A brand that sells home appliances online wants a round robot vacuum cleaner that maps rooms by laser and mops in the same pass. Its buyers live in flats with hard floors, rugs and pets. They want it to run daily under beds and between chair legs. They pick it up full and set it down on any edge. Every robot travels alone by parcel, and a jammed brush or a puddle means a return. Wearing parts must therefore change without tools, and the battery with one screwdriver. Floors are dusty, hairy and wet, at 5 to 35 °C.

It must use the brand's existing dock, which has two sprung contacts 84 mm apart, 48 mm behind the robot's front edge, and an infrared beacon.

The maker assembles small appliances. It moulds, blow-moulds, stamps, die-casts, turns, mills and welds plastics in house. Regional suppliers provide sheet metal, extrusions, castings, springs, rubber, gears, electronics, motors and textiles.

| Item | Target |
|---|---|
| Yearly volume | 60,000 |
| Size in plan, without bristles | 390 mm at most |
| Height | 110 mm at most |
| Mass, empty | 4 kg at most |
| Payload, tank and bin full | 0.45 kg |
| Water; dust | at least 300 ml; 200 ml |
| Suction | at least 2,500 Pa |
| Battery supply | 14.4 V, 45 W |
| Run on one charge, normal mode | at least 100 min |
| Travel speed | at least 0.3 m/s |
| Door threshold (barrier-free limit) | 20 mm |
| Dock supply | 19 V, 1 A |
| Laser | class 1 |
| Parcel drop in carton | 0.8 m |
| Cost ex works | 85 euros at most |

# The design

The full robot may weigh 4.45 kg, but I aim for 3.4 kg plus the 0.45 kg payload, or 38 N on the floor. Three cases shape it: a full tank at one end, a 20 mm threshold, and a user who sets those 38 N down on one edge.

**Where the water goes**

Dust and water share one smoked container that slides out at the rear. The alternative is a bin under a lid in the top. That needs a hinged lid and a large hole in the deck, and it lifts a wet tank over the electronics. From the rear, drips fall on the floor.

I also consider putting the blower in the container, for a shorter air path. Its scroll alone is 62 mm across and 17 mm high, so it would take more than 50 ml and put its supply across a wet joint. It stays in the chassis, ahead of the roller. Only a small 5 V pump rides in the container, fed by two spring contacts. A wick would be cheaper, but it keeps wetting the floor while the robot is parked.

A full container tips the robot back: 0.45 kg at 120 to 130 mm behind the axle gives 0.53 to 0.57 N m. The battery already lies 91 mm ahead. Growing to the 390 mm limit would let it move about 20 mm further, and 0.2 kg × 9.81 × 0.02 m is only 0.04 N m. I take a steel bar of 64 × 40 × 16 mm instead, over the castor. Its 0.31 kg at 135 mm gives 0.41 N m. I estimate that 1.3 to 1.6 N then stays on the castor with a full container and no mop. Without the bar the nose would lift.

**Getting over the threshold**

The belly is 10 mm above the floor. On a 20 mm sill it rides up, and a wheel on a fixed axle would hang in the air. So each wheel sits on a 52.3 mm arm that drops 29°, which is 25 mm. A 16 N spring on a 29 mm lever presses the tyre down with 16 × 29 / 52.3 = 9 N. Full and without the mop, the robot puts about 18 N on each wheel, so the arm rests against its stop and the robot does not bob. The mop takes some of that load, and its effect is to be tested. Empty, with the mop's 4 N, I estimate only 10 N a wheel before the floor head takes its share, so the spring must be worked out again.

The front rim has a 33° ramp up to 20.5 mm, above the sill's edge. The ramp is interrupted for 25° at the side brush, where the cover swells down to keep the brush's arms low.

Running on carpet I expect about 6 N of drag, or 0.1 N m a wheel at 35 mm radius. The hard case is a tyre rolling up the sill's edge. Its lever is √(35² − 15²) = 31.6 mm, so half the full weight needs 0.60 N m.

A bought metal gearmotor would do this, but the price points to a plain brushed motor and moulded plastic gears inside the arm. The ratio is 46/12 × 46/12 × 40/10 = 58.8. The drive is rated at 0.32 N m with a 0.6 N m peak, so there is nothing in reserve at the edge. At the peak, the last gear sees 0.6 / 0.014 = 43 N. On a 5 mm face of module 0.7, with a form factor near 0.33, that is 37 MPa, which acetal takes for short peaks.

The inner axle bush lies almost in the tyre's middle plane. Even with 38 N on one wheel it sees 38 × 12.5 / 11.5 = 41 N, or about 1.7 MPa on 5 × 5 mm. The arm is a closed case, which keeps hair out of the grease.

**Floor head and air**

The roller is 40 mm across and 166 mm long, with two TPU blades and two bristle rows. Its housing swings on trunnions, 5.8° up and 2.8° down, so its own weight sets the roller on rugs and hard floors alike. A soft bellows joins it to the container. Two spur stages of 6.8 to 1 bring a 9,500 rpm motor to 1,400 rpm unloaded. The wheel motors and this one use the same moulded pinion.

Air enters the bin past a flap, rises through foam and pleated paper, then runs along a flat duct to the blower and out through the flanks. The bought blower is rated at 3,000 Pa.

One side brush reaches about 52 mm beyond the rim. A second would reach the other corners too, but adds a motor and gearbox. I accept that the left side needs another pass. A small brushed motor drives the brush at 31 to 1, or 190 rpm unloaded. Two nibs hold the brush with about 20 N, so it pulls off by hand.

**Seeing and touching**

The scanner is a bought class 1 head on a belt-driven rotor. Its 10 mm window starts 1 mm above the deck, which sets the height at 98 mm. Three slim posts carry the cap. They stand left, right and behind, so the view ahead is clear. Ribs back them against knocks.

The bumper covers the front half and moves 3 mm back or to either side. Springs press V-shaped holes against pins and so centre it. Its two switches click half way.

**Moulds, leads and assembly**

At 60,000 a year, moulds pay for the shells, and walls lean 0.6° to leave the steel. ABS serves for most of them. The bumper is PC-ABS because it takes the hits. The container is smoked PC, so that the levels show, and its tank is welded by ultrasound. Foams and thin rubber are cut from the roll. The counterweight is sawn bar, which needs no mould.

The main board lies flat in the front half, with most sockets along its edges. Plugs fit only sockets with their own supply. All leads are plugged into the board while the chassis lies open. Those to the top frame are 200 mm longer, so the frame can stand beside it. Leads to the wheel arms and floor head end in slack. The bottom cover has none.

Arms, gearboxes, scanner and container are built on the bench. The chassis takes the castor's stem, floor head, wheels, blower, duct and board, then container, top frame and bumper. The battery goes in from below, under a cover with eight equal screws. Castor, roller, guard, side brush and mop come last, so the user can remove them first.

**Against the brief**

- Size in plan: met, under 390 mm. It is 352 mm from the bumper's film to the mop's edge, and 350 mm wide.
- Height: met, 98 of 110 mm.
- Mass: not shown. 3.4 kg is my aim against 4 kg, and the parts are still to be added up.
- Payload: to be tested. The container takes 0.45 kg, but leaves only an estimated 1.3 to 1.6 N on the castor.
- Water: I estimate 350 ml, to be tested.
- Dust: not shown. Below the filter the bin is about 39 × 32 × 190 mm, or 240 ml. The inlet begins half way up and ends at 40 mm, while 200 ml lying level reaches 41 mm. The inlet must rise or the bin grow, and how fully it fills is to be tested.
- Suction: to be tested. At full power the blower's 3,000 Pa leaves 500 Pa for losses up to the floor. In normal mode, at 80% of its speed, it gives only 0.8² × 3,000 = 1,920 Pa, so the target can be reached at full power alone.
- Supply: met in steady running, where 14.4 V × 3.1 A is 45 W. The controller lets the drives' short peaks reach 5 A.
- Run time: missed by my estimate. The pack holds 14.4 × 2.6 = 37 Wh, so 100 minutes allow 22 W on average, and the blower alone takes 26 W at full power. Normal mode runs it at 80% of its speed, where it takes about 0.8³ × 26 = 13 W and leaves 9 W for the rest. At rated load roller and side brush take 6.4 W at their shafts, and the wheels on carpet 1.8 W, before motor losses and electronics, so the pack needs cells of more capacity.
- Speed: met. At rated torque the wheels turn at 133 rpm, or 0.49 m/s against 0.3.
- Threshold: missed. The ramp clears 20 mm head-on, but not at the side brush, and the wheel torque has no margin. The castor's small roller must climb the edge too. With a radius of 12.5 mm it needs the ramp's lift, which has to be worked out. The wheel gears need a higher ratio: a quarter more gives 0.75 N m at the peak and still 0.49 / 1.25 = 0.39 m/s, but asks for a wider last gear, arm and housing, for which the side cliff sensors must move. With both tyres at the edge and nothing pushing them, plain rubber would need a friction coefficient of 31.6 / 15 = 2.1, so whether the tread blocks hook the sill is to be tested too. The laser looks over sills, so the controller takes every doorway on its map head-on.
- Dock: met. The pads are 84 mm apart and 48 mm behind the front edge, the charger takes 19 V at 1 A, and a receiver behind the bumper sees the beacon.
- Laser: met by the bought head's class.
- Parcel drop: to be tested, with the turret's posts as my first worry. The carton's cushioning comes first.
- Set down on an edge: not shown. Bumper pins and skirt must be calculated for 38 N.
- Water, hair, 5 to 35 °C: to be tested. The pump's valves should prevent puddles, and the motors' shunts reveal a jammed brush.
- Service: missed for the tyres, which change only with the robot opened. Roller, side brush, castor, filter and cloth come out by hand. A castor pressed onto its stem would need the robot opened too, so it clicks over a rubber ring on the stem's tip, which I estimate lets go at about 10 N. The counterweight keeps the stem down while the castor is pushed on. The battery needs one screwdriver. On a screw of its cover, the warranty seal would break with every new battery, so it closes the way to a screw of the top frame and shows through a hole in the cover. The tyres slide off inward, where the housing leaves no room: would the buyer accept them as a workshop job?
- Volume: moulds and dies suit 60,000 a year.
- Cost: not costed. Brushed motors, moulded gears, the shared pinion and the sawn weight serve it.

The model that follows still has the old wheel gears. The wheel gears and springs, the castor's climb, the pack, the bin and the buyer's answer on the tyres hold up its release.

design.py (build123d, millimetres) builds the pieces and their assembly, and ends with product, the parts list, where each made piece names the folder of its shop programs. Its other words: bodies: what moves as one, the first standing still; joins: how the copies of a body hold; joints: a tree, each at 0 in the pose drawn; stops: copies that meet at the end of a range; couples: gears, screws, belts and cables; followers: pushed along until they touch; rolls: how it runs on the floor; springs: their two ends; cables: drawn only; order: each copy with the way it comes from, and how far; show: about six seconds of the product at work; along: threaded on before the wire is fixed; bends: pressed aside as the other moves; limbs: a latch, tab or flap that bends as part of its piece; yearly: how many are made in a year; spec: the ratings, loads, sizes and flows of such a product; drives: what moves each axis; tools: tool points with their payload. Part 1 of 4:

FILE: design.py
"""Round LiDAR robot vacuum with mop. The nose points to -y; the robot's left is +x."""
import math

from build123d import *


# ---- Mouldings and fasteners
DRAFT, SHUT_OFF = 0.6, 3.5  # degrees on walls, and where steel shuts on steel
WALL, SKIRT, SKIN, RIB = 3, 2.8, 1.6, 2.2  # main shells, flanks, small cases, chassis ribs
PILOT_L, CLEAR_L, PILOT_S, CLEAR_S = 2.3, 3.2, 1.75, 2.5  # thread-forming screws 2.9 and 2.2
BOSS_L, BOSS_S, PIN_SEAT, PIN_FLOOR = 6.4, 5, 1.97, 0.8
COVE_L, COVE_S = 1, 0.7  # inside corners of the large and the small mouldings

# ---- Body
BUMPER_R, REAR_R, FRONT_R, FLAT_R, FASCIA_R = 175, 173.5, 167.5, 147, 162
SKIRT_AT = 0, REAR_R - BUMPER_R  # the rear skirt has the bumper's radius, about a centre further forward
BELLY, RISE = 10, 0.34  # the belly's height, and its slope outside FLAT_R
DECK, TOP, RIM_Z, HEIGHT, FASCIA_T = 28, 80, 78, 98, 2.5
CEILING = TOP - FASCIA_T - WALL
UNDER = DECK - WALL
TUB_R, TUB_Y = 164, 1.5  # the chassis wall stands back to give the bumper room
SHOULDER = (167, 11.5), (173, 17.5)  # where the rear half steps out behind the bumper
COVER_SCREWS = [(-76.5, -107), (76, -108.5), (-68, -18.5), (60.5, -4.5), (149, 42), (-149, 42), (110, 87), (-110, 87)]
COVER_SEAT, COVER_BOSS = 16, 18
FRAME_POSTS = [(s * x, y) for x, y in ((65, -129), (130, 58), (118, 108)) for s in (1, -1)]
POST_TOP = 64
FASCIA_GATE = 0, 40
LABEL, LABEL_Y = (101, 40), -49
CLIFFS = [(41, -155, 15), (-41, -155, -15), (149.7, -59, 68), (-149.7, -59, -68)]  # x, y, turn
CLIFF, CLIFF_Z, CLIFF_POSTS, CLIFF_TOP = (23, 8), 18.6, 5, 2.7
RAMP_Z, RAMP_ANGLE, RAMP_ARCS, COVER_TOP = 20.5, 33, ((180, 211), (236, 360)), 21.4  # the front rim rides up a 20 mm threshold
PAD, PAD_X, PAD_Y, PAD_Z, BEZEL, PLINTH_Z = (21, 12), 42, -127.5, 8.2, (26.2, 18.2), 9.4
STRIP_T = 0.4  # contact strip
VENT, VENT_Z, VENT_ROWS, VENT_PITCH = (7.5, 1.9), 33, 9, 3.9
VENT_FROM, VENT_STEP, VENT_COLUMNS = 14, 3.6, 8
BUTTON, BUTTON_Y, BUTTON_SPAN, BUTTON_BOARD_Z, BUTTON_SCREW_X = (22, 43), -110.5, 9, 69, 17
CROSS_RIBS = [(2.5, -83, 104.5), (-11, -104.5, 53), (-27, -104.5, 27), (-27, 61, 104.5), (-44, -80, 27), (-44, 61, 81), (-64, -80, 81), (-80, 51, 118), (-80, -84, -37),
              (-100, 51, 103), (-100, -68, -37), *[(y, *sorted((s * a, s * b))) for y, a, b in ((44.3, 104.5, 134.5), (54, 104.5, 125), (74, 96, 127)) for s in (1, -1)]]  # y, x from and to
LONG_RIBS = [(-80, -80, 2.5), (-58, -100, 2.5), (-33, -70, 2.5), (-11, -70, 2.5), (9, -70, 2.5), (23, -70, 2.5), (70, -100, 2.5), (92, -100, -71), (48, -80, -55), (92, -27, 2.5),
             *[(s * x, y, 74) for x, y in ((105.2, -35), (124.5, 44)) for s in (1, -1)]]  # x, y from and to
CABLE_HOLES = [(s * x, y, s * turn) for x, y, turn in ((34, -141.5, 0), (133.5, -79.5, 60)) for s in (1, -1)]  # x, y, turn
PLUG_SLOT = 12, 6.4  # passes a four-way JST PH plug, 9.8 x 4.5
WEIGHT, WEIGHT_Y, WEIGHT_SCREWS = (64, 40, 16), -135.5, [(25, -120.5), (-25, -120.5)]  # it keeps the castor down with a full container

# ---- Bumper
BUMPER_Z, BUMPER_END, BUMPER_TRAVEL, BUMPER_INNER = (21, RIM_Z), 9, 3, 171.4
BUMPER_SCREW_R, BUMPER_SCREWS = 168.6, (0, 28.5, -28.5, 57.5, -57.5, 86.5, -86.5)  # degrees from the nose
RETAINER_Z, RETAINER_SEAT, RETAINER_HOLE = (21.7, 24.7), 23.3, 3  # the holes take up 0.8 of scatter between the two long mouldings
GUIDE_R, GUIDES, GUIDE_SWAY = 158, (24, -24, 82, -82), BUMPER_TRAVEL
WINDOW_Z, WINDOW_ANGLE, WINDOW_T = (50, 68), 70, 0.8
EYES, EYE_Z = (0, -58), 59  # dock receiver and wall sensor
PUSHER_X, PUSHER_Y, BUMP_SPRING_X, BUMP_SPRING_Y, BUMP_SPRING_Z = 28, -160.5, 56, (-157, -140), 31.3
FINGER_Z = BUMP_SPRING_Z - 1.5, BUMP_SPRING_Z + 1.5

# ---- Wheels. An arm is drawn with x from its pivot to the axle and z outboard.
TYRE_R, TYRE_W, TYRE_X, TREAD, BLOCKS, RIM_R = 35, 20, 108.5, 2, 20, 30
STRETCH, SPOKES = 0.6, 6  # the tyre is stretched onto the rim, and keyed to it at each spoke
WHEEL_OPENING = [(107, -44.5, 1), (146, -44.5, 1), (146, 24, 1), (132.5, 24, 2), (132.5, 43, 1), (107, 43, 1)]
MODULE, PINION, GEAR, GEAR_W, PINION_W, SHIFT = 0.6, 12, 46, 3.3, 3.6, 0.3
LAST_MODULE, LAST_PINION, LAST_GEAR, LAST_W = 0.7, 10, 40, 5  # the wheel's last stage: 37 MPa at the peak torque, 20 at the rated one
STUB_SHIFT, STUB = 0.4, 0.8  # pinions of ten teeth are shifted, and shortened so that their tips stay broad
STAGE, LAST_STAGE = MODULE * (PINION + GEAR) / 2, LAST_MODULE * (LAST_PINION + LAST_GEAR) / 2
ARM_L, ARM_R, ARM_X, ARM_SEAM, ARM_W, ARM_DROP = 2 * STAGE + LAST_STAGE, 16.3, 129, 7, 15, 29
ARM_SCREWS = [(-10.5, 0), (2.5 * STAGE, 15.8), (2.5 * STAGE, -15.8)]
LAYERS, ARM_LAYERS, ARM_GEAR_W = (2.1, 5.8, 9.5), (2.1, 4.9, 8.2), (2.4, 2.8)  # where the meshes begin in the roller's gearbox and in an arm
ARM_BUSHES = -12, -0.5
LEVER, LEVER_W, CAM_R, CAM_ANGLE, SPRING_POST = 29, 6, 29, 118, 4.4  # the spring's lever, whose side is the drop switch's cam
HOOD_X, HOOD_Y, HOOD_STEP, HOOD_TOP, HOOD_WALL = (103.9, 148.4), (-72.1, 43.6), 56.7, 74.2, 2.3
HOOD_SCREWS, HOOD_LUG = [(124, -76), (118, 47.5), (152.5, -8)], 3
SPRING_X, SPRING_POST_Y = 139.5, 19
LIP, LIP_W, LIP_Z = 1.2, 3, (ARM_SEAM + 4.5, ARM_SEAM + 6)  # the lip that keeps the spring's hook on the arm's post
DROP_SWITCH = 126.3, -53.5  # it lets go after 16 of the wheel's 25 of drop

# ---- Castor
CASTOR_Y, WELL_D, WELL_TOP, TRAIL, CASTOR_R, CASTOR_W = -138, 46, 34, 8.5, 12.5, 23
WEIGHT_HOLES = [(*p, 3.4) for p in WEIGHT_SCREWS]  # x, y, diameter
STEM_BORE = 10, 9.8  # diameter and depth: the counterweight sits round the stem's boss, and keeps the stem down when the castor is pushed on

# ---- Side brush. Its gearbox is drawn with x from the brush to the motor.
BRUSH_AT, BRUSH_R, BRUSH_ARM, BRUSH_Z, BRUSH_HOLE = (-108, -102), 78, 38, 4.5, 31
MOUND_AT, MOUND_R, MOUND_Z = (-97, -92.5), 35.5, 7.5
SIDE_MODULE, SIDE_PINION, SIDE_GEAR, SIDE_BORE, SIDE_TURN, SIDE_TOP = 0.5, 10, 56, 2, 20, 39
SIDE_STAGE = SIDE_MODULE * (SIDE_PINION + SIDE_GEAR) / 2
SIDE_SCREWS = [(8, 19.5), (14, -19.5), (52.5, 0)]
BRUSH_HEX, BRUSH_NECK, SIDE_BUSH = 6, (9.2, 11), (8.04, 11, 4)
TUFT_SLOPE, FLOOR_BITE = 10, 0.3  # the tufts point down so steeply that, free, they reach 3.4 under the floor; soft pieces are drawn so far into the floor

# ---- Main roller. Its gearbox is drawn with x from the roller to the motor and z outboard.
ROLLER_X, ROLLER_Y, ROLLER_R, ROLLER_L, CORE_D, GROOVE_R, VEE = 4, 30.5, 20, 166, 24, 9.5, 4.5
GUARD_X, GUARD_Y, GUARD_TOP, MOUTH_X, MOUTH_Y = 102.5, (7.3, 70), 12, (-80, 89), (14, 45)
WIRE_X, WIRE_Y, WIRE_D, WIRE_Z = 29.5, (12.3, 49), 1.2, (2.3, 7.3)
LATCHES_X, FELTS_X, GUARD_DIMPLE = (-50, 57), (-85, 93), (8, 10.5)
TUNNEL_R, TUNNEL_X = 21.3, (-86, 102.5)
HINGE_Y, HINGE_Z, HINGE_X, HINGE_SCREW_Y, HEAD_STOPS = -24, 31, 88, -30.5, (30, -58)
FLOAT, SINK = 5.8, 2.8  # degrees up and down from where the roller just touches a level floor
THROAT_X, THROAT_Z, THROAT_Y = 34, (22, 42), 67
ROLLER_PINION, ROLLER_TURN, ROLLER_SQUARE = 26, 45, 6.6
ROLLER_STAGE = MODULE * (ROLLER_PINION + GEAR) / 2
ROLLER_SPAN = ROLLER_STAGE + STAGE
ROLLER_LID_SCREWS = [(10.8, 17.8), (10.8, -17.8), (ROLLER_SPAN + 17.8, 0)]
ROLLER_MOUNTS = [(3, 27), (-17.5, 20.5)]

# ---- Blower, duct, battery, boards
BLOWER_AT, BLOWER_R, BLOWER_Z, BAFFLE_X = (44, -36), 31, (30, 47.1), -24
DUCT_Z, DUCT_X, DUCT_END, DUCT_SCREWS = (49.1, 60), (42, 87), 71.1, [(16, -59), (78, -50), (17, -1.1)]
BATTERY, BATTERY_Y, PLUG_BAY_X, PLUG_Z = (70, 38, 38), -91, 52, 10
BATTERY_ROOF, BEAM_Y, BEAM_Z = BELLY + WALL + BATTERY[2] + 1.5, 68.6, 40
BOARD, BOARD_AT, BOARD_Z, BOARD_T = (148, 58), (13, -93), 57, 1.6
BOARD_SCREWS = [(-52, -73), (-52, -114), (80, -73), (80, -114)]
SOCKET_Y = -68.5, -110, -117.5  # the main board's three rows of sockets
SOCKETS = {  # x, y, turn
    **{name: (x, SOCKET_Y[0], 0) for name, x in (("right wheel", -38), ("lidar motor", -26), ("roller", -18), ("lidar", -8), ("blower", 7), ("pump", 22), ("speaker", 39), ("left wheel", 56), ("left drop", 69))},
    **{name: (x, SOCKET_Y[1], 0) for name, x in (("right bump", -42), ("charge", -33))},
    **{name: (x, SOCKET_Y[2], 0) for name, x in (("wall", -41.5), ("right front cliff", -29.5), ("dock", 28), ("left front cliff", 40), ("left bump", 51))},
    "right drop": (-56, -83, 90), "side brush": (-56, -92, 90), "right side cliff": (-56, -103, 90), "battery": (82, -86, 90), "left side cliff": (82, -102, 90), "keys": (34, -99.5, 90)}
PLUG_PITCH = {"XH": 2.5, "PH": 2, "ZH": 1.5, "GH": 1.25, "PicoBlade": 1.25}  # JST and Molex series
PLUGS = dict.fromkeys(SOCKETS, "PH") | {name: series for series, names in (
    ("XH", ("battery", "charge", "blower")), ("ZH", ("left drop", "right drop", "left bump", "right bump", "lidar", "keys")), ("GH", ("speaker",)), ("PicoBlade", ("lidar motor", "pump"))) for name in names}
COMPUTER_AT, ANTENNA_AT = (2, -109), (70, 45)
BUTTON_BOARD, KEYS_PLUG = (2 * BUTTON_SCREW_X + 8, 36), (17.6, 11)
SPEAKER_R, SPEAKER_TURN = 163, 29

# ---- LiDAR
LIDAR_Y, CAP_R, COLLAR_R, SCAN_Z = -15, 37, 40.5, (81, 91)
LIDAR_Z, LIDAR_LUG, BELT_Z, BELT_R, PULLEY_R, BELT_SPAN, BELT_TURN = 63, 68, 70.5, 31, 6, 52, 216
LIDAR_MOUNT_R, LIDAR_MOUNTS, CAP_SCREW_R, CAP_SCREWS = 50, (0, 90, 180, 310), 43, (30, 150, 270)
PLATTER_Z, PULLEY_FOOT, HEAD_SCREWS = 76, 66.2, [(22, 8), (-22, 8)]

# ---- Container and mop
BIN_Y, BIN_X, BIN_TAPER, BIN_FLOOR, BIN_TOP, WING_X = 74, 91, 0.125, 11.5, 67, 112
PARTITION, BIN_WALL, BIN_SIDE, BIN_CHAMFER = (115.4, 118.8), 2.4, 105, 3  # above the deck its sides are parallel, and its shoulders are its runners
LID_HINGE, LID_PIN, LID_OPEN, KNUCKLE_R, HOOK_Z, HOOK_W, HOOK_ROOT = (-107.6, 66.6), (81, 111), 233.5, 2.3, 55.5, 12, 12.4
WELD = 0.4  # height of an energy director
GRIP_X, GRIP_Y, GRIP_TOP, LATCH_X, LATCH_TRAVEL = 27, 150, 44, 15, 3.7
LATCH_GATE = 16.7, 165.7  # under a leg, over a dimple in its pocket's floor
INLET, OUTLET = (30, 29.5, 40), (45, 84, DUCT_Z[0] + SKIN, DUCT_Z[1])
PUMP_Y, PUMP_Z, PORT_X, DRAIN, FILLER_AT, CONTACT_X, CONTACT_Y = 127, 17, 4, (70, 121), (62, 135), 5, 131
AIR_HOLE, LEAD_Y, LEAD_Z = (35, 135), (50, 117), TOP - FASCIA_T - 0.7  # the tank's vent; the groove of the pump's lead
PLATE_SCREWS, HEEL_SCREWS = [(48, 136), (-48, 136)], [(32, 157), (-32, 157)]
DRIPS, DRIP_Y, MOP_SOCKETS, MOP_SOCKET_D = (-71, 0, 71), 108, [(76, 92), (-76, 92)], 6.4
PLATE_DOTS = [(57.5, 131), (-57.5, 131)]
EAR_X, EAR_Y = 89, (123.5, 137)
REAR_STRIP, REAR_STRIP_Z, REAR_STRIP_TURN = (21, 4), 62, 18
FILTER_X, FILTER_Y, FILTER_Z, FOAM_T = (-94, 89), (78.5, PARTITION[0] + 0.3), (46.4, 65), 3
BIN_MID = sum(LID_PIN) / 2
PAPER, PLEATS = (134, 33.6, 8), 65  # 300 cm2 of paper
CLOTH_X, CLOTH_Y, CLOTH_T, RIB_PITCH = 151, (72, 176.5), 3.6, 3.6
TAPES = [(110, 88), (-110, 88), (0, 155)]

# ---- Bought motors: can diameter, length, shaft diameter and length, boss diameter and height, screw distance and thread, terminals
MOTOR_385 = 27.7, 37.8, 2.3, 12, 10, 2, 8, 2.5, 5
MOTOR_370 = 24.4, 30.8, 2.02, 8.5, 6.5, 1.5, 8.5, 2.5, 2.5  # the shaft over its knurl
MOTOR_300 = 24.4, 12.3, 2, 8, 6, 1.2, 8.5, 2, 2.5
SWITCH_HINGE, SWITCH_LEVER, SWITCH_LIFT, SWITCH_PRESSED = (-5.4, 5.3), 18, 12.5, 8.5  # a switch clicks at 4.5 degrees, half way through the bumper's travel
SHAFT_FLAT, MOTOR_SEAT = 0.4, 2.2  # depth of a D-cut; the plate under an M2.5 x 5 screw, which may enter its motor by 3 at most


# ======================================================================== features
def lean(height, draft=DRAFT):
    return abs(height) * math.tan(math.radians(draft))


def polar(r, angle, about=(0, 0)):
    return about[0] + r * math.cos(math.radians(angle)), about[1] + r * math.sin(math.radians(angle))


def nose(r, angle):
    """A point at an angle from the nose, positive to the robot's left."""
    return polar(r, angle - 90)


def outline(corners, inset=0.0, z=0.0):
    """A closed sketch through corners (x, y) or (x, y, radius), moved inward by inset."""
    if sum(a[0] * b[1] - a[1] * b[0] for a, b in zip(corners, [*corners[1:], corners[0]])) < 0:
        corners = corners[::-1]
    points, bends, edges = [Vector(c[0], c[1], z) for c in corners], [], []
    for i, corner in enumerate(corners):
        a, b = (points[i] - points[i - 1]).normalized(), (points[(i + 1) % len(points)] - points[i]).normalized()
        turn = math.atan2(a.cross(b).Z, a.dot(b))
        tip = points[i] + Vector(-a.Y - b.Y, a.X + b.X) * (inset / (1 + a.dot(b)))
        r = max(corner[2] - inset * math.copysign(1, turn), 0.1) if len(corner) > 2 and corner[2] else 0
        run = r * math.tan(abs(turn) / 2)
        bends.append((tip - a * run, tip + (b - a).normalized() * (r / math.cos(turn / 2) - r) if r else None, tip + b * run))
    for (start, mid, end), following in zip(bends, [*bends[1:], bends[0]]):
        if mid is not None:
            edges.append(Edge.make_three_point_arc(start, mid, end))
        if (following[0] - end).length > 1e-5:
            edges.append(Edge.make_line(end, following[0]))
    return Wire(edges)


def prism(corners, z0, z1, inset=0.0, draft=DRAFT):
    """The sketch extruded from z0 to z1; it narrows on the way by the draft."""
    if not draft:
        return Solid.extrude(Face(outline(corners, inset, z0)), (0, 0, z1 - z0))
    return Solid.make_loft([outline(corners, inset, z0), outline(corners, inset + lean(z1 - z0, draft), z1)], ruled=True)


def rect(x0, x1, y0, y1, r=0):
    return [(x0, y0, r), (x1, y0, r), (x1, y1, r), (x0, y1, r)]


def centred(length, width, r=0, at=(0, 0)):
    return rect(at[0] - length / 2, at[0] + length / 2, at[1] - width / 2, at[1] + width / 2, r)


def oval(length, width, at=(0, 0)):
    return centred(length, width, min(length, width) / 2, at)


def hexagon(flats):
    return [polar(flats / math.sqrt(3), 60 * k) for k in range(6)]


def band(p, q, width):
    dx, dy = (width / 2 * v / math.dist(p, q) for v in (p[1] - q[1], q[0] - p[0]))
    return [(p[0] - dx, p[1] - dy), (q[0] - dx, q[1] - dy), (q[0] + dx, q[1] + dy), (p[0] + dx, p[1] + dy)]


def flipped(corners, side):
    return [(side * c[0], *c[1:]) for c in corners]


def both(half):
    """A symmetric sketch from its +x half."""
    return [*half, *flipped(half, -1)[::-1]]


def block(x0, x1, y0, y1, z0, z1, r=0, draft=DRAFT):
    return prism(rect(x0, x1, y0, y1, r), z0, z1, 0, draft)


def box(x0, x1, y0, y1, z0, z1, r=0):
    return block(x0, x1, y0, y1, z0, z1, r, 0)


def turned(profile, at=(0, 0), arc=None):
    """The profile of corners (r, z) or (r, z, radius) revolved about z; arc: from and to, in degrees."""
    start, end = arc or (0, 360)
    return Pos(*at) * Rot(0, 0, start) * Solid.revolve(Plane.XZ * Face(outline(profile)), end - start, Axis.Z)


def post(at, d, z0, z1, draft=DRAFT):
    """A round boss or hole, d across at z0, that narrows toward z1."""
    return turned([(0, z0), (d / 2, z0), (d / 2 - math.copysign(lean(z1 - z0, draft), draft), z1), (0, z1)], at)


def rod(at, d, z0, z1):
    return post(at, d, z0, z1, 0)


def pilot(at, d, mouth, floor, draft=DRAFT):
    """A cored hole, d across at half its depth, with a lead-in at its mouth."""
    way, flare = math.copysign(1, floor - mouth), lean(floor - mouth, draft) / 2
    return turned([(0, mouth - way * 0.1), (d / 2 + flare + 0.4, mouth - way * 0.1), (d / 2 + flare, mouth + way * 0.3), (d / 2 - flare, floor), (0, floor)], at)


def socket(at, d, mouth, floor):
    """A seat that grips or guides, so without draft."""
    return pilot(at, d, mouth, floor, 0)


def bearing_seat(at, d, mouth, floor, land=2.9):
    """A drafted bore that grips on a short plain land at its floor."""
    way, flare = math.copysign(1, floor - mouth), lean(abs(floor - mouth) - land, 1)
    return turned([(0, mouth - way * 0.1), (d / 2 + flare + 0.4, mouth - way * 0.1), (d / 2 + flare, mouth + way * 0.3), (d / 2, floor - way * land), (d / 2, floor), (0, floor)], at)


def ring(at, inner, outer, z0, z1, draft=DRAFT, arc=None):
    """A round wall between two radii that thins from z0 to z1."""
    thin = lean(z1 - z0, draft)
    return turned([(inner, z0), (outer, z0), (outer - thin, z1), (inner + thin, z1)], at, arc)


def along_x(solid):
    """A feature whose sketch is (y, z) and whose height is x."""
    return Plane.YZ * solid


def along_y(solid):
    """A feature whose sketch is (z, x) and whose height is y."""
    return Plane.ZX * solid


def side_view(corners, x0, x1, inset=0.0):
    return along_x(prism(corners, x0, x1, inset, 0))


def spun(solid, angle, at=(0, 0)):
    return Pos(*at) * Rot(0, 0, angle) * solid


def join(*solids):
    add(list(solids))


def cut(*solids):
    add(list(solids), mode=Mode.SUBTRACT)


def keep(solid):
    add(solid, mode=Mode.INTERSECT)


def inside_corners(shape, where=lambda middle: True):
    """The sharp hollow edges of a shape, chosen by their middles."""
    sides = {}
    for face in shape.faces():
        for edge in face.edges():
            sides.setdefault(edge, []).append((face.normal_at(edge @ 0.5), edge % 0.5))
    return [edge for edge, ((normal, along), *other) in sides.items() if other and normal.cross(other[0][0]).dot(along) < -0.5 and where(edge @ 0.5)]


def coved(hollow, end=-1):
    """A hollow with the edges of its ceiling rounded, or with end=0 those of its floor."""
    return hollow.fillet(COVE_L, hollow.edges().group_by(Axis.Z)[end])


def director(corners, z, way, inset=0.0):
    """The ridge, 90 degrees at its crest, that melts in an ultrasonic weld; it runs round a closed sketch."""
    foot = z - way * 0.1
    return prism(corners, foot, z + way * WELD, inset - WELD - 0.15, 45).cut(prism(corners, foot, z + way * WELD, inset + WELD + 0.15, -45))


def teeth(module, count, shift, z0, z1, addendum=0.95):
    """A spur gear, 20 degrees, with a tooth on +x and 0.12 module of backlash a gear."""
    pitch = module * count / 2
    base, tip, root = pitch * math.cos(math.radians(20)), pitch + module * (addendum + shift), pitch - module * (1.25 - shift)
    involute = lambda r: math.tan(math.acos(min(base / r, 1))) - math.acos(min(base / r, 1))
    half = lambda r: math.degrees((math.pi / 2 + 2 * shift * math.tan(math.radians(20)) - 0.12) / count + involute(pitch) - involute(r))
    low, edges = max(root, base), []
    mid = (low + tip) / 2
    for k in range(count):
        spot = lambda r, way, k=k: (*polar(r, 360 * k / count + way * half(r)), z0)
        if low > root:
            edges += [Edge.make_line(spot(root, way), spot(low, way)) for way in (-1, 1)]
        edges += [Edge.make_three_point_arc(spot(low, way), spot(mid, way), spot(tip, way)) for way in (-1, 1)]
        edges += [Edge.make_line(spot(tip, -1), spot(tip, 1)), Edge.make_line(spot(root, 1), spot(root, -1, k + 1))]
    return Solid.extrude(Face(Wire(edges)), (0, 0, z1 - z0))


def meshed(turn, count, other, toward):
    """The turn at which a gear of other teeth, lying in direction toward, meshes with this one."""
    return toward + 180 + 180 / other - (turn - toward) * count / other


# ======================================================================== shells
def dish(z, top=45, flat=FLAT_R, reach=260):
    """All that lies above the belly's form at height z."""
    return turned([(0, z), (flat, z), (reach, z + (reach - flat) * RISE), (reach, top + 40), (0, top + 40)])


def mound(lift):
    """The swelling that keeps the side brush's arms on the floor."""
    swell = turned([(0, MOUND_Z + lift), (22, MOUND_Z + lift, 30), (MOUND_R + 9, BELLY + 1.7 + lift), (MOUND_R + 9, 30), (0, 30)], MOUND_AT)
    return swell & dish(4 + lift, flat=FLAT_R - 4 / RISE + 1)


def bay(gap):
    """The container's bay in plan."""
    return both([(BIN_X + gap - 20 * BIN_TAPER, BIN_Y - 20), (BIN_X + gap + 120 * BIN_TAPER, BIN_Y + 120)])


def cliff_place(x, y, turn):
    return Pos(x, y) * Rot(0, 0, turn)


def plinth(side):
    return flipped([(27, -116, 3), (57.5, -116, 3), (57.5, -137.5, 3), (27, -145, 3)], side)


def dropped_arm(y):
    """The height of the arm's lower face when the wheel hangs free."""
    drop = math.radians(ARM_DROP)
    return TYRE_R - (ARM_R + 0.15) / math.cos(drop) - (y + ARM_L) * math.tan(drop)


def arm_relief(side):
    return side_view([(-52, dropped_arm(-52)), (-44, dropped_arm(-44)), (-44, dropped_arm(-52))], side * (ARM_X - 1), side * (ARM_X + ARM_W + 0.4))


def rim_ramps(lift=0.0, more=0):
    """All that lies under the front rim's ramp, on each side of the mound."""
    profile = [(FRONT_R - 16, 0), (FRONT_R + 1, 0), *[(FRONT_R + run, RAMP_Z + lift + run * math.tan(math.radians(RAMP_ANGLE))) for run in (1, -16)]]
    return [turned(profile, arc=(a - more, b + more)) for a, b in RAMP_ARCS]


def bezel(side):
    return centred(*BEZEL, 3.5, (side * PAD_X, PAD_Y))


def make_bottom_cover():
    inner = BELLY + WALL
    with BuildPart() as cover:
        join(dish(BELLY), mound(0), *[prism(plinth(s), 17, PLINTH_Z, -0.6, 5) for s in (1, -1)])
        join(prism(both([(11, CASTOR_Y - 27.5, 4), (26.2, CASTOR_Y - 9, 22), (26.2, CASTOR_Y + 26.2, 26.2)]), 19, 9, 0, 2) & dish(BELLY - 0.9))  # collar of the castor well
        cut(dish(inner, 50, reach=270), mound(WALL))
        join(*[ramp & dish(BELLY + 1).fuse(mound(1)) & rod((0, 0), 2 * FRONT_R + 1, 0, COVER_TOP) for ramp in rim_ramps(WALL, 0.8)])
        keep(rod((0, 0), 2 * FRONT_R, 0, 30).fuse(rod(SKIRT_AT, 2 * (BUMPER_R - SKIRT) - 0.6, 0, 30) & prism(both([(160, SHOULDER[0][1] - 4), (180, SHOULDER[0][1] + 16), (180, 180)]), 0, 30, 0, 0)))
        join(ring((0, CASTOR_Y), WELL_D / 2 - 0.5, WELL_D / 2 + 1.8, 10, 19.8) & dish(BELLY + 1),
             *[post(p, 11, 8, COVER_BOSS) & dish(BELLY + 1).fuse(mound(1)) for p in COVER_SCREWS],
             *[(cliff_place(*c) * prism(oval(*CLIFF), 12, COVER_TOP, -1.4)) & dish(BELLY + 1) for c in CLIFFS],
             *[(ring(nose(GUIDE_R, a), 2.6, 4.4, 12, RETAINER_Z[0] - 0.2) & dish(BELLY + 1)) for a in GUIDES],  # carry the bumper
             ring(BRUSH_AT, BRUSH_HOLE / 2 - 0.5, BRUSH_HOLE / 2 + 1.5, 8, 17.5) & mound(1))
        cut(post((0, CASTOR_Y), WELL_D + 0.2, 5, 25), post(BRUSH_AT, BRUSH_HOLE + 0.2, 5, 25), rod(FRAME_POSTS[1], 9.5, 5, 25),
            *[post(p, 7.4, 5, COVER_SEAT) for p in COVER_SCREWS], *[rod(p, CLEAR_L, 5, 25) for p in COVER_SCREWS],
            *[cliff_place(*c) * prism(oval(*CLIFF), CLIFF_Z, 25, 0, 0) for c in CLIFFS],
            *[cliff_place(*c) * prism(oval(CLIFF[0] - 0.4, CLIFF[1] + 0.4, (0, -0.6)), 9, CLIFF_Z, 0, 1) for c in CLIFFS], rod((0, CASTOR_Y), WELL_D + 4.6, 19.8, 25),
            *[prism(flipped(WHEEL_OPENING, s), 5, 25, 0, 0) for s in (1, -1)],
            arm_relief(1), arm_relief(-1), *[box(s * ARM_X, s * (ARM_X + ARM_W + 0.4), -ARM_L - ARM_R, -44, 19.2, 25) for s in (1, -1)],
            box(-GUARD_X - 1, GUARD_X + 1, GUARD_Y[0] - 2, GUARD_Y[1] + 2, 5, 25, 1), prism(bay(0.8), 5, 30, 0, 0),
            *rim_ramps(), prism(centred(*LABEL, 2, (0, LABEL_Y)), 5, BELLY + 0.2, -0.2, 0),
            *[prism(bezel(s), 20, 5, -0.3) for s in (1, -1)], turned([(BRUSH_HOLE / 2 + 2, 5), (BRUSH_HOLE / 2 + 3.2, 5), (BRUSH_HOLE / 2 + 3.1, MOUND_Z + 0.4), (BRUSH_HOLE / 2 + 2.1, MOUND_Z + 0.4)], BRUSH_AT))
    return cover.part


def make_rating_label():
    with BuildPart() as label:
        with BuildSketch():
            RectangleRounded(*LABEL, 2)
        extrude(amount=0.2)
    return label.part


def make_warranty_seal():
    with BuildPart() as seal:
        with BuildSketch():
            Circle(5)
        extrude(amount=0.2)
    return seal.part


def make_cliff_window():
    with BuildPart() as cup:
        join(prism(oval(*CLIFF), 0, CLIFF_TOP, 0.06, 0))
        cut(prism(oval(*CLIFF), CLIFF_TOP + 0.1, 1, 1.15, 3))
    return cup.part


def contact(length, width, leg, leg_width):
    """A contact strip with a leg bent up at each end."""
    t, half = STRIP_T, length / 2
    with BuildPart() as strip:
        join(along_y(prism([(0, -half, 2 * t), (leg, -half), (leg, t - half), (t, t - half, t), (t, half - t, t), (leg, half - t), (leg, half), (0, half, 2 * t)], -leg_width / 2, leg_width / 2, 0, 0)))
        join(box(-half + 2 * t + 0.5, half - 2 * t - 0.5, -width / 2, width / 2, 0, t, 0.8 * (width > leg_width)))
    return strip.part


PAD_FORM = PAD[0] - 0.6, PAD[1], 7, 6  # length, width, legs' height and width; the legs pass through their pedestal
REAR_STRIP_FORM = *REAR_STRIP, 2.4, REAR_STRIP[1]


def make_charging_pad():
    return contact(*PAD_FORM)


def make_rear_strip():
    return contact(*REAR_STRIP_FORM)


def side_point(p):
    """A point of the side brush's gearbox, on the deck."""
    return polar(math.hypot(*p), math.degrees(math.atan2(p[1], p[0])) + SIDE_TURN, BRUSH_AT)


def roller_point(p):
    """A point of the roller's gearbox, as (y, z)."""
    return polar(math.hypot(*p), 180 - ROLLER_TURN - math.degrees(math.atan2(p[1], p[0])), (ROLLER_Y, ROLLER_R))


def bump_switch_at(side):
    x, y = polar(SWITCH_LEVER, SWITCH_LIFT, SWITCH_HINGE)
    return side * (PUSHER_X + x), PUSHER_Y + y + 0.2


def tall_boss(at, top):
    """A screw boss on the deck, and the two cores that keep it hollow."""
    return post(at, BOSS_L + 1, DECK - 1, top), [pilot(at, PILOT_L, top, top - 9), post(at, 4, UNDER - 1, top - 10.5)]


def battery_pocket():
    """With a bay at one end, in which a finger reaches the pack's plug."""
    x, y = BATTERY[0] / 2 + 0.8, BATTERY[1] / 2 + 0.8
    return [(a, BATTERY_Y + b, r) for a, b, r in ((-x, -y, 2), (x, -y, 2), (x, -10, 3), (PLUG_BAY_X, -10, 2), (PLUG_BAY_X, 10, 2), (x, 10, 3), (x, y, 2), (-x, y, 2))]


def beam_opening():
    """The room under the beam, with an arch over the bellows."""
    return [block(-x, x, BEAM_Y - 0.2, DUCT_END + 0.3, z, UNDER - 1, 0, -SHUT_OFF) for x, z in ((BIN_X + 2.1, BEAM_Z), (37, 57))]


def battery_lead_slot():
    return block(PLUG_BAY_X - 3, PLUG_BAY_X + 5, BATTERY_Y - 7, BATTERY_Y + 7, 40, BATTERY_ROOF + 4, 0, -SHUT_OFF)


def pad_well(side):
    return prism(bezel(side), DECK + 1, PLINTH_Z + 1, 2)


def deck_wall(at, inner, outer, top, arc):
    """A round wall on the deck, with a cove along its inner foot."""
    thin = lean(top - DECK + 0.5)
    return turned([(inner - 1.2, DECK - 0.5), (outer, DECK - 0.5), (outer - thin, top), (inner + thin, top), (inner, DECK, COVE_L), (inner - 1.2, DECK)], at, arc)

def make_chassis():
    """The tub that carries every module."""
    front, top, well = (0, TUB_Y), CEILING - 0.1, (0, CASTOR_Y)
    pocket, roof, foot = battery_pocket(), BATTERY_ROOF, BELLY + WALL + 0.3
    side, guide = BIN_SIDE + 5.4, BIN_SIDE - lean(BIN_TOP - DECK) + 0.3
    sunk = [p for s in (1, -1) for p in flipped(HOOD_SCREWS, s)] + [side_point(p) for p in SIDE_SCREWS]
    tall = [tall_boss(p, BOARD_Z) for p in BOARD_SCREWS] + [tall_boss(p, DUCT_Z[0]) for p in DUCT_SCREWS]
    with BuildPart() as tub:
        # the deck with its ribs, battery pocket and pedestals, the bay's walls, the bulkhead behind the board, and the posts, all rounded at their roots
        join(rod(front, 2 * TUB_R + 30, UNDER, DECK), prism(pocket, UNDER + 1, foot, -2.5), prism(pocket, UNDER + 1, roof + 2, -2.5), *[prism(bezel(s), UNDER + 1, PLINTH_Z) for s in (1, -1)],
             *[block(x0, x1, y - RIB / 2, y + RIB / 2, UNDER + 0.5, foot) for y, x0, x1 in CROSS_RIBS], *[block(x - RIB / 2, x + RIB / 2, y0, y1, UNDER + 0.5, foot) for x, y0, y1 in LONG_RIBS],
             *[block(s * 146.3, s * 148, -36, 24, UNDER + 0.5, 15) for s in (1, -1)], block(-68, 9, -64.4, -61.4, DECK - 0.5, BOARD_Z - 3),
             *[prism(flipped([(BIN_X + 3.4, 68.3), (side + 3.4, 68.3), (side + 3.4, 126), (side, 126), (side, 71.7), (BIN_X + 3.4, 71.7)], s), DECK - 0.5, top) for s in (1, -1)],
             *[post(p, 11, DECK - 1, POST_TOP) for p in FRAME_POSTS], *[t[0] for t in tall])
        fillet(inside_corners(tub.part), COVE_L)
        # its outline, and the openings for container, roller, wheels and wheel motors
        keep(rod(front, 2 * TUB_R, 0, TOP).fuse(rod(SKIRT_AT, 2 * (BUMPER_R - SKIRT) - 0.8, 0, TOP) & box(-180, 180, 23, 180, 0, TOP)))
        cut(prism(bay(0.8), 20, 30, 0, 0), box(-GUARD_X - 1.2, GUARD_X + 1.2, 4, 68, 20, 30, 2), box(-GUARD_X - 1.2, -84, -3, 10, 20, 30, 2), box(-BIN_X - 3.3, BIN_X + 3.3, 60, 72.5, 20, 30),
            *[prism(flipped([(106.4, -69.6), (145.9, -69.6), (145.9, 24), (132.5, 24), (132.5, 41), (106.4, 41)], s), 20, 30, 0, 0) for s in (1, -1)],
            *[box(s * 82.5, s * 104, -ARM_L - 16.5, -ARM_L + 16.5, 20, 30) for s in (1, -1)],
            side_view([(131.2, DECK), (140, DECK - 1.6), (140, DECK + 1), (131.2, DECK + 1)], -side, side))  # a ramp at the bay's mouth
        # front wall, with gaps for gearbox, wheel housings, bumper switches and springs, and notches for two sensors
        wall = deck_wall(front, TUB_R - 3.5, TUB_R - 0.1, top, (174, 366))
        join(wall.cut(spun(block(-21, 21, -175, -150, 80, DECK - 1), -46.5), *[block(s * 136, s * 170, -75, -55, 80, DECK - 1) for s in (1, -1)],
                      *[block(s * 19, s * 62.5, -175, -140, 80, DECK - 1) for s in (1, -1)], *[spun(block(-5.2, 5.2, -175, -150, 78, EYE_Z - 5), a) for a in EYES]))
        # the beam between the bay's walls, and the container's side guides
        beam = prism(rect(-96, 96, BEAM_Y, DUCT_END + 0.1), UNDER, top, -lean(BEAM_Z - UNDER)).cut(*beam_opening(), block(DUCT_X[0] - 0.5, DUCT_X[1] + 0.5, 60, 80, 80, DUCT_Z[0]))
        guides = [prism(flipped([(guide, 71), (guide + 3, 71), (guide + 3, 131), (guide + 1.8, 131), (guide, 125)], s), DECK - 0.5, DECK + 12) for s in (1, -1)]
        join(beam, *guides, *[block(s * 96, s * 99.4, 71, BIN_Y + lean(BIN_TOP - DECK) - 0.02, DECK - 0.5, BIN_TOP) for s in (1, -1)],  # the container's stops
             box(-5.5, 5.5, CASTOR_Y - WELL_D / 2 - 2, -160, UNDER, DECK - 0.6))  # the flat at the nose takes the gate
        # bulkheads in the rear wings, castor well, bosses
        join(*[ring((0, 0), REAR_R - 6.8, REAR_R - 3.6, DECK - 0.5, top, arc=a) for a in ((44.6, 48.2), (131.8, 135.4))],
             post(well, WELL_D + 4, UNDER + 1, 20), post(well, WELL_D + 4, UNDER + 1, WELL_TOP + 2.5), post(well, 9.4, WELL_TOP, WELL_TOP + 10),
             *[post(p, BOSS_L + 0.6, DECK - 1, WELL_TOP + 2.5) for p in WEIGHT_SCREWS],
             *[cliff_place(*c) * post((t * CLIFF_POSTS, 0), d, UNDER + 0.5, CLIFF_Z + z) for c in CLIFFS for t in (1, -1) for d, z in ((3.4, CLIFF_TOP), (1.6, CLIFF_TOP - 1))],  # carry the cliff sensors
             *[post(p, BOSS_L + 0.2, UNDER + 1, COVER_BOSS) for p in COVER_SCREWS], *[post(p, BOSS_L, UNDER + 1, 18.5) for p in sunk],
             *[post(nose(GUIDE_R, a), 4, UNDER + 1, RETAINER_Z[0] - 1) for a in GUIDES],
             deck_wall(BLOWER_AT, BLOWER_R + 0.3, BLOWER_R + 2.5, BLOWER_Z[1], (200, 440)),
             *[prism(band(p, polar(BLOWER_R + 1.2, math.degrees(math.atan2(p[1] - BLOWER_AT[1], p[0] - BLOWER_AT[0])), BLOWER_AT), 6.2), DECK - 0.5, BLOWER_Z[1] - 1) for p in DUCT_SCREWS[:2]],
             *[block(x0, x1, y, y + 1.6, DECK - 0.5, DECK + 16) for y in (-28.3, -4.3) for x0, x1 in ((-2, 6), (BAFFLE_X - 0.2, BAFFLE_X + 8))],  # cheeks for the blower's outlet and for the foam that it blows against
             block(BAFFLE_X - 1.8, BAFFLE_X - 0.1, -28.3, -2.7, DECK - 0.5, DECK + 12))
        for s in (1, -1):
            bx, by = bump_switch_at(s)
            join(*[block(s * 104, s * 106.3, -ARM_L - 19, -ARM_L + 19, UNDER + 1, z) for z in (15.5, TYRE_R)],  # the arm's saddles
                 block(s * 146, s * 149, -ARM_L - 7, -ARM_L + 7, DECK - 0.5, TYRE_R),
                 block(s * (HINGE_X - 2.4), s * (HINGE_X + 2.4), HINGE_Y - 4, HINGE_Y + 4.4, DECK - 0.5, HINGE_Z + 2.4), post((s * HINGE_X, HINGE_SCREW_Y), BOSS_L, DECK - 0.5, HINGE_Z + 2.4),
                 block(s * 79, s * 83, -2, 1, DECK - 0.5, HINGE_Z - 1.5 - lean(1 - HINGE_Y, SINK)),  # the roller housing's lower stop
                 prism(bezel(s), PLINTH_Z, PAD_Z + STRIP_T, lean(UNDER + 1 - PLINTH_Z), 45),  # the end of the charging pad's pedestal, which comes through the cover
                 *[rod((bx + t * 3.25, by), 1.95, DECK - 0.5, DECK + 3) for t in (1, -1)],
                 *[block(s * BUMP_SPRING_X + t * 3.3, s * BUMP_SPRING_X + t * 4.8, -149, BUMP_SPRING_Y[1] + 1, DECK - 0.5, DECK + 7) for t in (1, -1)],
                 block(s * BUMP_SPRING_X - 4.9, s * BUMP_SPRING_X + 4.9, BUMP_SPRING_Y[1], BUMP_SPRING_Y[1] + 2, DECK - 0.5, DECK + 7.5),
                 spun(block(SPEAKER_R - 4.5, SPEAKER_R + 2, s * 12.5, s * 16, DECK - 0.5, DECK + 20), SPEAKER_TURN))
        cut(coved(post(well, WELL_D + 0.2, 15, WELL_TOP)), pilot(well, 5.3, WELL_TOP + 10, WELL_TOP - 1), coved(prism(pocket, 10, roof)), battery_lead_slot(),
            *[post(p, 7.8, UNDER - 1, POST_TOP - 2) for p in FRAME_POSTS], *[rod(p, CLEAR_L, 50, 70) for p in FRAME_POSTS], *[c for t in tall for c in t[1]],
            *[pilot(p, PILOT_L, COVER_BOSS, DECK - 1.4) for p in COVER_SCREWS], *[pilot(p, PILOT_L, DECK, 19.8) for p in sunk],
            *[pilot((s * HINGE_X, HINGE_SCREW_Y), PILOT_L, HINGE_Z + 2.4, 24) for s in (1, -1)],
            rod(BLOWER_AT, 34, 20, 30), rod(BRUSH_AT, 15.3, 20, 30), *[cliff_place(*c) * prism(centred(*PLUG_SLOT, 2), 20, 30, 0, 0) for c in CABLE_HOLES],
            *[pilot(p, PILOT_L, WELL_TOP + 2.5, DECK - 1.4) for p in WEIGHT_SCREWS], *[pad_well(s) for s in (1, -1)],
            *[prism(centred(1.2, 6.4, 0, (s * PAD_X + t * (PAD[0] / 2 - 0.4), PAD_Y)), 5, 20, 0, 0) for s in (1, -1) for t in (1, -1)],
            *[along_x(rod((-ARM_L, TYRE_R), 31.7, s * 100, s * 108)) for s in (1, -1)], *[along_x(rod((-ARM_L, TYRE_R), 8.2, s * 144, s * 150)) for s in (1, -1)],
            *[side_view([(HINGE_Y - 2.35, HINGE_Z - 2.35, 2.3), (HINGE_Y + 2.35, HINGE_Z - 2.35, 2.3), (HINGE_Y + 2.45, 36), (HINGE_Y - 2.45, 36)], s * 84, s * 92) for s in (1, -1)],
            spun(block(SPEAKER_R - 1.75, SPEAKER_R + 0.15, -14.2, 14.2, DECK + 21, DECK + 6), SPEAKER_TURN))
    return tub.part


def make_counterweight():
    """Sawn from flat bar."""
    with BuildPart() as weight:
        with BuildSketch():
            Rectangle(*WEIGHT[:2])
            for x, y, d in WEIGHT_HOLES:
                with Locations((x, y - WEIGHT_Y)):
                    Circle(d / 2, mode=Mode.SUBTRACT)
        extrude(amount=WEIGHT[2])
        cut(rod((0, CASTOR_Y - WEIGHT_Y), STEM_BORE[0], -1, STEM_BORE[1]))
    return weight.part


def vent_slots(side):
    """The staggered slots of one flank, all along one slide."""
    slots = []
    for row in range(VENT_ROWS):
        for column in range(VENT_COLUMNS + 1 - row % 2):
            angle = VENT_FROM + (column + row % 2 / 2) * VENT_STEP
            (x, y), width, height, taper = polar(BUMPER_R, angle, SKIRT_AT), VENT[0] * math.cos(math.radians(angle)), VENT[1], lean(11)
            blade = Solid.make_wedge(width, 11, height, taper, taper, width - taper, height - taper)
            slots.append(Pos(side * (x + 3), y, VENT_Z + row * VENT_PITCH) * Rot(0, 0, 90 * side) * Pos(-width / 2, 0, -height / 2) * blade)
    return slots


def lidar_mounts():
    return [polar(LIDAR_MOUNT_R, a, (0, LIDAR_Y)) for a in LIDAR_MOUNTS]


def container_opening():
    return block(-WING_X - 0.9, WING_X + 0.9, 100, 190, 15, BIN_TOP + 2.5)


def top_shell():
    skirt, lip, seat = BUMPER_R - 0.6, 169, TOP - FASCIA_T
    (x0, y0), (x1, y1) = SHOULDER
    ahead = both([(200, -200), (200, y1 + 200 - x1), (x0, y0), (TUB_R + 0.4, y0)])
    buttons = [(s * BUTTON_SCREW_X, BUTTON_Y) for s in (1, -1)]
    with BuildPart() as frame:
        # rear skirt, with its return wall behind the bumper and the container's opening
        join(turned([(BUMPER_R - SKIRT + 0.2, 19), (BUMPER_R, 19), (skirt, RIM_Z - 1.1, 1.4), (skirt - 1.1, RIM_Z, 1.4), (lip + 1.9, RIM_Z), (lip + 1.5, RIM_Z - 0.7), (lip - 2, RIM_Z - 0.7), (lip - 2, CEILING),
                     (skirt - SKIRT + 0.2 - COVE_S, CEILING), (skirt - SKIRT + 0.2, CEILING - COVE_S)], SKIRT_AT, (0, 180)))
        join(*[prism(flipped([(TUB_R + 0.4, y0 - 3), (173, y0 - 3), (173, y1 + 3.6), (x0 - 1, y0 + 2.6), (TUB_R + 0.4, y0 + 2.6)], s), CEILING + 0.5, 21.2) for s in (1, -1)])
        cut(prism(ahead, 18, 82, -0.6), container_opening())
        # deck with the fascia's seat and its bevelled rim
        join(turned([(0, CEILING), (lip - 1, CEILING), (lip - 1, RIM_Z - 0.6), (FASCIA_R + 1.5, TOP - 0.1), (FASCIA_R + 0.5, TOP - 0.1), (FASCIA_R + 0.3, seat), (0, seat)]))
        cut(*[box(s * (TUB_R + 0.6), s * 175, BUMPER_END - 1, y0 + 0.3, CEILING - 0.1, 85) for s in (1, -1)])
        join(*[post(p, BOSS_L + 0.2, CEILING + 1, POST_TOP) for p in FRAME_POSTS], *[post(p, BOSS_L, CEILING + 1, LIDAR_LUG) for p in lidar_mounts()],
             *[post(p, BOSS_S, CEILING + 1, BUTTON_BOARD_Z) for p in buttons],
             *[block(s * 11, s * 15.5, BUTTON_Y + t * 0.93, BUTTON_Y + t * 2.4, CEILING + 1, CEILING - 1.2) for s in (1, -1) for t in (1, -1)],  # forks for the rocker's pivots
             block(-10.6, 10.6, CONTACT_Y - 4.6, CONTACT_Y + 4.6, CEILING + 1, CEILING - 2.4, 1), *[block(x - 1.3, x + 1.3, ROLLER_Y - 4, ROLLER_Y + 6, CEILING + 1, DUCT_Z[0]) for x in HEAD_STOPS],  # contacts' seat; the roller housing's upper stops
             *[block(s * x - RIB / 2, s * x + RIB / 2, 73, math.sqrt(FASCIA_R ** 2 - x * x), CEILING + 1, BIN_TOP + 2.4) for s in (1, -1) for x in (22, 41, 60, 79)],  # hold the container down
             *[block(x - RIB / 2, x + RIB / 2, 58, 67.8, CEILING + 1, DUCT_Z[1] + SKIN + 0.1) for x in (DUCT_X[0] + 2, DUCT_X[1] - 2)],  # hold the duct's mouth down
             *[block(s * 22, s * 79, y - RIB / 2, y + RIB / 2, CEILING + 1, BIN_TOP + 2.8) for s in (1, -1) for y in (80, 104, 128)])
        cut(rod((0, LIDAR_Y), 2 * COLLAR_R + 0.6, 70, 85), prism(oval(*BUTTON, (0, BUTTON_Y)), 70, 85, -0.4, 0),
            *[pilot(p, PILOT_L, POST_TOP, CEILING - 0.5) for p in FRAME_POSTS], *[pilot(p, PILOT_L, LIDAR_LUG, CEILING + 1.6) for p in lidar_mounts()],
            *[pilot(p, PILOT_S, BUTTON_BOARD_Z, CEILING) for p in buttons], box(-9.06, 9.06, CONTACT_Y - 3.06, CONTACT_Y + 3.06, 70, CEILING),
            post(FASCIA_GATE, 8, TOP, seat - 0.8),  # room for the vestige of the fascia's sprue
            box(-1.6, 1.6, *LEAD_Y, LEAD_Z - 0.7, 80), *[box(-3.5, 3.5, y, y + 13, 70, 80, 1) for y in (LEAD_Y[0] - 1, LEAD_Y[1] - 1.5)])  # the pump's lead crosses the bay under the fascia
    return frame.part


def make_top_frame():
    with BuildPart() as frame:
        join(top_shell())
        cut(*vent_slots(1), *vent_slots(-1))
    return frame.part


def make_fascia():
    with BuildPart() as fascia:
        with BuildSketch():
            Circle(FASCIA_R)
            with Locations((0, LIDAR_Y)):
                Circle(COLLAR_R + 0.3, mode=Mode.SUBTRACT)
            with Locations((0, BUTTON_Y)):
                SlotOverall(BUTTON[1] + 0.8, BUTTON[0] + 0.8, rotation=90, mode=Mode.SUBTRACT)
        extrude(amount=FASCIA_T)
    return fascia.part


def make_button_panel():
    """A rocker over the power and dock switches."""
    foot, cap = CEILING - 2.8, oval(BUTTON[0], BUTTON[1] - 0.6)
    with BuildPart() as key:
        join(prism(cap, foot + 0.5, TOP + 0.2, 0, 1), prism(cap, foot, foot + 1.2, -1.5, 0), block(-12.3, 12.3, -0.7, 0.7, foot + 1, CEILING - 0.15))
        cut(prism(cap, foot - 1, TOP - 1.4, 1.5, 1))
        join(*[post((0, s * BUTTON_SPAN), 3, TOP - 1, BUTTON_BOARD_Z + 5.2) for s in (1, -1)], block(-10, 10, -0.7, 0.7, TOP - 1, BUTTON_BOARD_Z + 0.05))
        fillet(inside_corners(key.part, lambda p: p.Z > CEILING), COVE_S)
        cut(prism(cap, TOP + 0.3, TOP - 0.1, 1.2, 30))
    return key.part


def make_button_board():
    with BuildPart() as board:
        with BuildSketch():
            Rectangle(*BUTTON_BOARD)
            with Locations((BUTTON_SCREW_X, 0), (-BUTTON_SCREW_X, 0)):
                Circle(1.35, mode=Mode.SUBTRACT)
        extrude(amount=BOARD_T)
    return board.part


def make_main_board():
    with BuildPart() as board:
        with BuildSketch():
            Rectangle(*BOARD)
            with Locations(*[(x - BOARD_AT[0], y - BOARD_AT[1]) for x, y in BOARD_SCREWS]):
                Circle(CLEAR_L / 2, mode=Mode.SUBTRACT)
        extrude(amount=BOARD_T)
    return board.part


# ======================================================================== bumper
def bumper_fingers(side):
    """The finger that works a switch, the one that seats a spring, and the spring's peg, in plan."""
    fingers = []
    for x, tip, width in ((PUSHER_X, PUSHER_Y, 2 * GUIDE_SWAY + 2), (BUMP_SPRING_X, BUMP_SPRING_Y[0], 6)):
        root = -math.sqrt((BUMPER_INNER + 1.6) ** 2 - x * x)
        fingers.append([(side * x - 2.6, root), (side * x + 2.6, root), (side * x + width / 2, tip), (side * x - width / 2, tip)])
    return [*fingers, rect(side * BUMP_SPRING_X - 1.5, side * BUMP_SPRING_X + 1.5, BUMP_SPRING_Y[0] - 1, BUMP_SPRING_Y[0] + 4)]


def make_bumper():
    low, high = BUMPER_Z
    seat, (eye_x, eye_y) = RETAINER_Z[1], nose(BUMPER_R - 1.5, EYES[1])
    with BuildPart() as bumper:
        join(turned([(BUMPER_INNER, low), (BUMPER_R, low), (BUMPER_R - lean(high - low), high, 1.8), (BUMPER_INNER + lean(high - low), high)], arc=(170, 370)))
        cut(block(-190, 190, BUMPER_END - 0.6, 60, 85, 15))
        for angle in BUMPER_SCREWS:
            join(spun(prism(rect(-BOSS_S / 2, BOSS_S / 2, -BUMPER_INNER - 1, BOSS_S / 2 - BUMPER_SCREW_R, 2.2), seat, seat + 10), angle))
        join(*[prism(finger, *FINGER_Z, 0, 0) for s in (1, -1) for finger in bumper_fingers(s)])
        cut(*[pilot(nose(BUMPER_SCREW_R, a), PILOT_S, seat, seat + 8.8) for a in BUMPER_SCREWS],
            along_y(prism(centred(8, 12, 2, (EYE_Z, 0)), -180, -169)), along_x(prism(centred(11, 8, 2, (eye_y, EYE_Z)), eye_x - 7, eye_x + 7)))  # sensor windows
    return bumper.part


def make_bumper_strip():
    with BuildPart() as strip:
        join(ring((0, 0), 166, BUMPER_INNER - 0.3, *RETAINER_Z, 0, (178.5, 361.5)), *[Pos(0, -1) * spun(box(-8, 8, -168.5, -GUIDE_R + 7.5, *RETAINER_Z, 3), a) for a in GUIDES])
        cut(*[rod(nose(BUMPER_SCREW_R, a), RETAINER_HOLE, 20, 30) for a in BUMPER_SCREWS], *[rod(nose(BUMPER_SCREW_R, a), 6.4, 20, RETAINER_SEAT) for a in BUMPER_SCREWS],
            *[Pos(*nose(GUIDE_R, a)) * prism(both([(0.2, 0, 0.01), (GUIDE_SWAY, -BUMPER_TRAVEL, 0.01)]), 20, 30, -2.03, 0) for a in GUIDES])  # V-holes with flanks of 45 degrees: the springs centre them on the pins
    return strip.part


def make_bumper_window():
    """Infrared-clear film over the dock receiver and the wall sensor."""
    r = BUMPER_R - lean(WINDOW_Z[0] - BUMPER_Z[0])
    with BuildPart() as film:
        join(ring((0, 0), r, r + WINDOW_T, *WINDOW_Z, 0, (270 - WINDOW_ANGLE, 270 + WINDOW_ANGLE)))
    return film.part


def coil(outer, wire, length):
    with BuildPart() as spring:
        with BuildSketch():
            Circle(outer / 2)
            Circle(outer / 2 - wire, mode=Mode.SUBTRACT)
        extrude(amount=length)
    return spring.part


BUMPER_SPRING = 6, 0.5, BUMP_SPRING_Y[1] - BUMP_SPRING_Y[0]  # outside, wire, fitted length
WHEEL_SPRING = 7, 0.9, SPRING_POST_Y + ARM_L - SPRING_POST  # between its posts; the hooks round them are not drawn
WHEEL_SPRING_HOOK, WHEEL_SPRING_FREE = SPRING_POST + WHEEL_SPRING[1], 58  # over its hooks it is 77.5 fitted and 58 free, and pulls 16 N
LATCH_SPRING = 6, 0.5, 10


def make_bumper_spring():
    return coil(*BUMPER_SPRING)


def make_wheel_spring():
    return coil(*WHEEL_SPRING)


def make_latch_spring():
    return coil(*LATCH_SPRING)


# ======================================================================== wheel modules
def stadium(length, r=ARM_R):
    return rect(-r, length + r, -r, r, r)


def motor_holes(at, motor, z0, z1):
    return [rod(at, motor[4] + 0.1, z0, z1), *[rod((at[0], at[1] + s * motor[6]), motor[7] + 0.3, z0, z1) for s in (1, -1)]]


def motor_pads(at, motor, z0, z1):
    return [post((at[0], at[1] + s * motor[6]), 5.6, z0, z1) for s in (1, -1)]


def hook_room(reach):
    """The room for the spring's hook between the lever and the post's lip."""
    root, flare = 1 - SPRING_POST / 2, lean(reach, SHUT_OFF)
    ends = [outline(rect(LEVER - LIP_W / 2 - more, LEVER + LIP_W / 2 + more, ARM_SEAM, LIP_Z[0] + more), 0, x) for x, more in ((root, 0), (-reach, flare))]
    return along_x(Solid.make_loft(ends, ruled=True))


def make_left_arm_case():
    lever = [(LEVER_W / 2, ARM_R - 1), (LEVER_W / 2, LEVER + 3, 1), (-LEVER_W / 2, LEVER + 3), (*polar(CAM_R, CAM_ANGLE), 1), polar(ARM_R - 0.8, CAM_ANGLE), (-LEVER_W / 2, ARM_R - 1)]
    with BuildPart() as case:
        join(prism(stadium(ARM_L), ARM_SEAM, 0), *[post(p, 7, ARM_SEAM, 0) for p in ARM_SCREWS[1:]])
        cut(prism(stadium(ARM_L), ARM_SEAM + 1, 1.8, SKIN))
        join(post((2 * STAGE, 0), 5, 1, ARM_LAYERS[1] - 0.2), post((ARM_L, 0), 13, 1, ARM_BUSHES[1] + 5), post((ARM_L, 0), 13, 1, -12),
             ring((0, 0), 13.95, 15.95, 0.5, -25.5, 0.7))  # the sleeve that is the arm's inner journal
        fillet(inside_corners(case.part, lambda p: math.hypot(p.X, p.Y) < 15 or p.X > ARM_R and abs(p.Y) < 15), COVE_S)
        join(*[post(p, BOSS_S, 1, ARM_SEAM) for p in ARM_SCREWS], *[block(-1, 1, s * 15, s * 18, ARM_SEAM - 1, -22.3) for s in (1, -1)],
             ring((0, 0), ARM_R - 1.1, ARM_R + 2.2, ARM_SEAM, 0, arc=(62, 128)), prism(lever, ARM_SEAM - 3, ARM_SEAM, 0, 0),  # the lever on its buttress
             post((0, LEVER), SPRING_POST, ARM_SEAM - 1, LIP_Z[1]), block(-SPRING_POST / 2 - LIP, 0, LEVER - LIP_W / 2, LEVER + LIP_W / 2, *LIP_Z, 1),
             *motor_pads((0, 0), MOTOR_385, 1, MOTOR_SEAT))
        cut(*motor_holes((0, 0), MOTOR_385, -1, 3), *[pilot(p, PILOT_S, ARM_SEAM, 1.2) for p in ARM_SCREWS], *[rod((k * STAGE, 0), PIN_SEAT, PIN_FLOOR, 8) for k in (1, 2)],
            post((ARM_L, 0), 7.4, -8, 0.5, 3), bearing_seat((ARM_L, 0), 8.95, ARM_BUSHES[0], ARM_BUSHES[0] + 5), bearing_seat((ARM_L, 0), 8.95, ARM_BUSHES[1] + 5, ARM_BUSHES[1]),
            ring((STAGE, 0), 2, 4.2, 1.9, 1.4, 10))  # the groove in which the first gear's gate runs
    return case.part


def make_right_arm_case():
    return mirror(make_left_arm_case(), Plane.XZ)
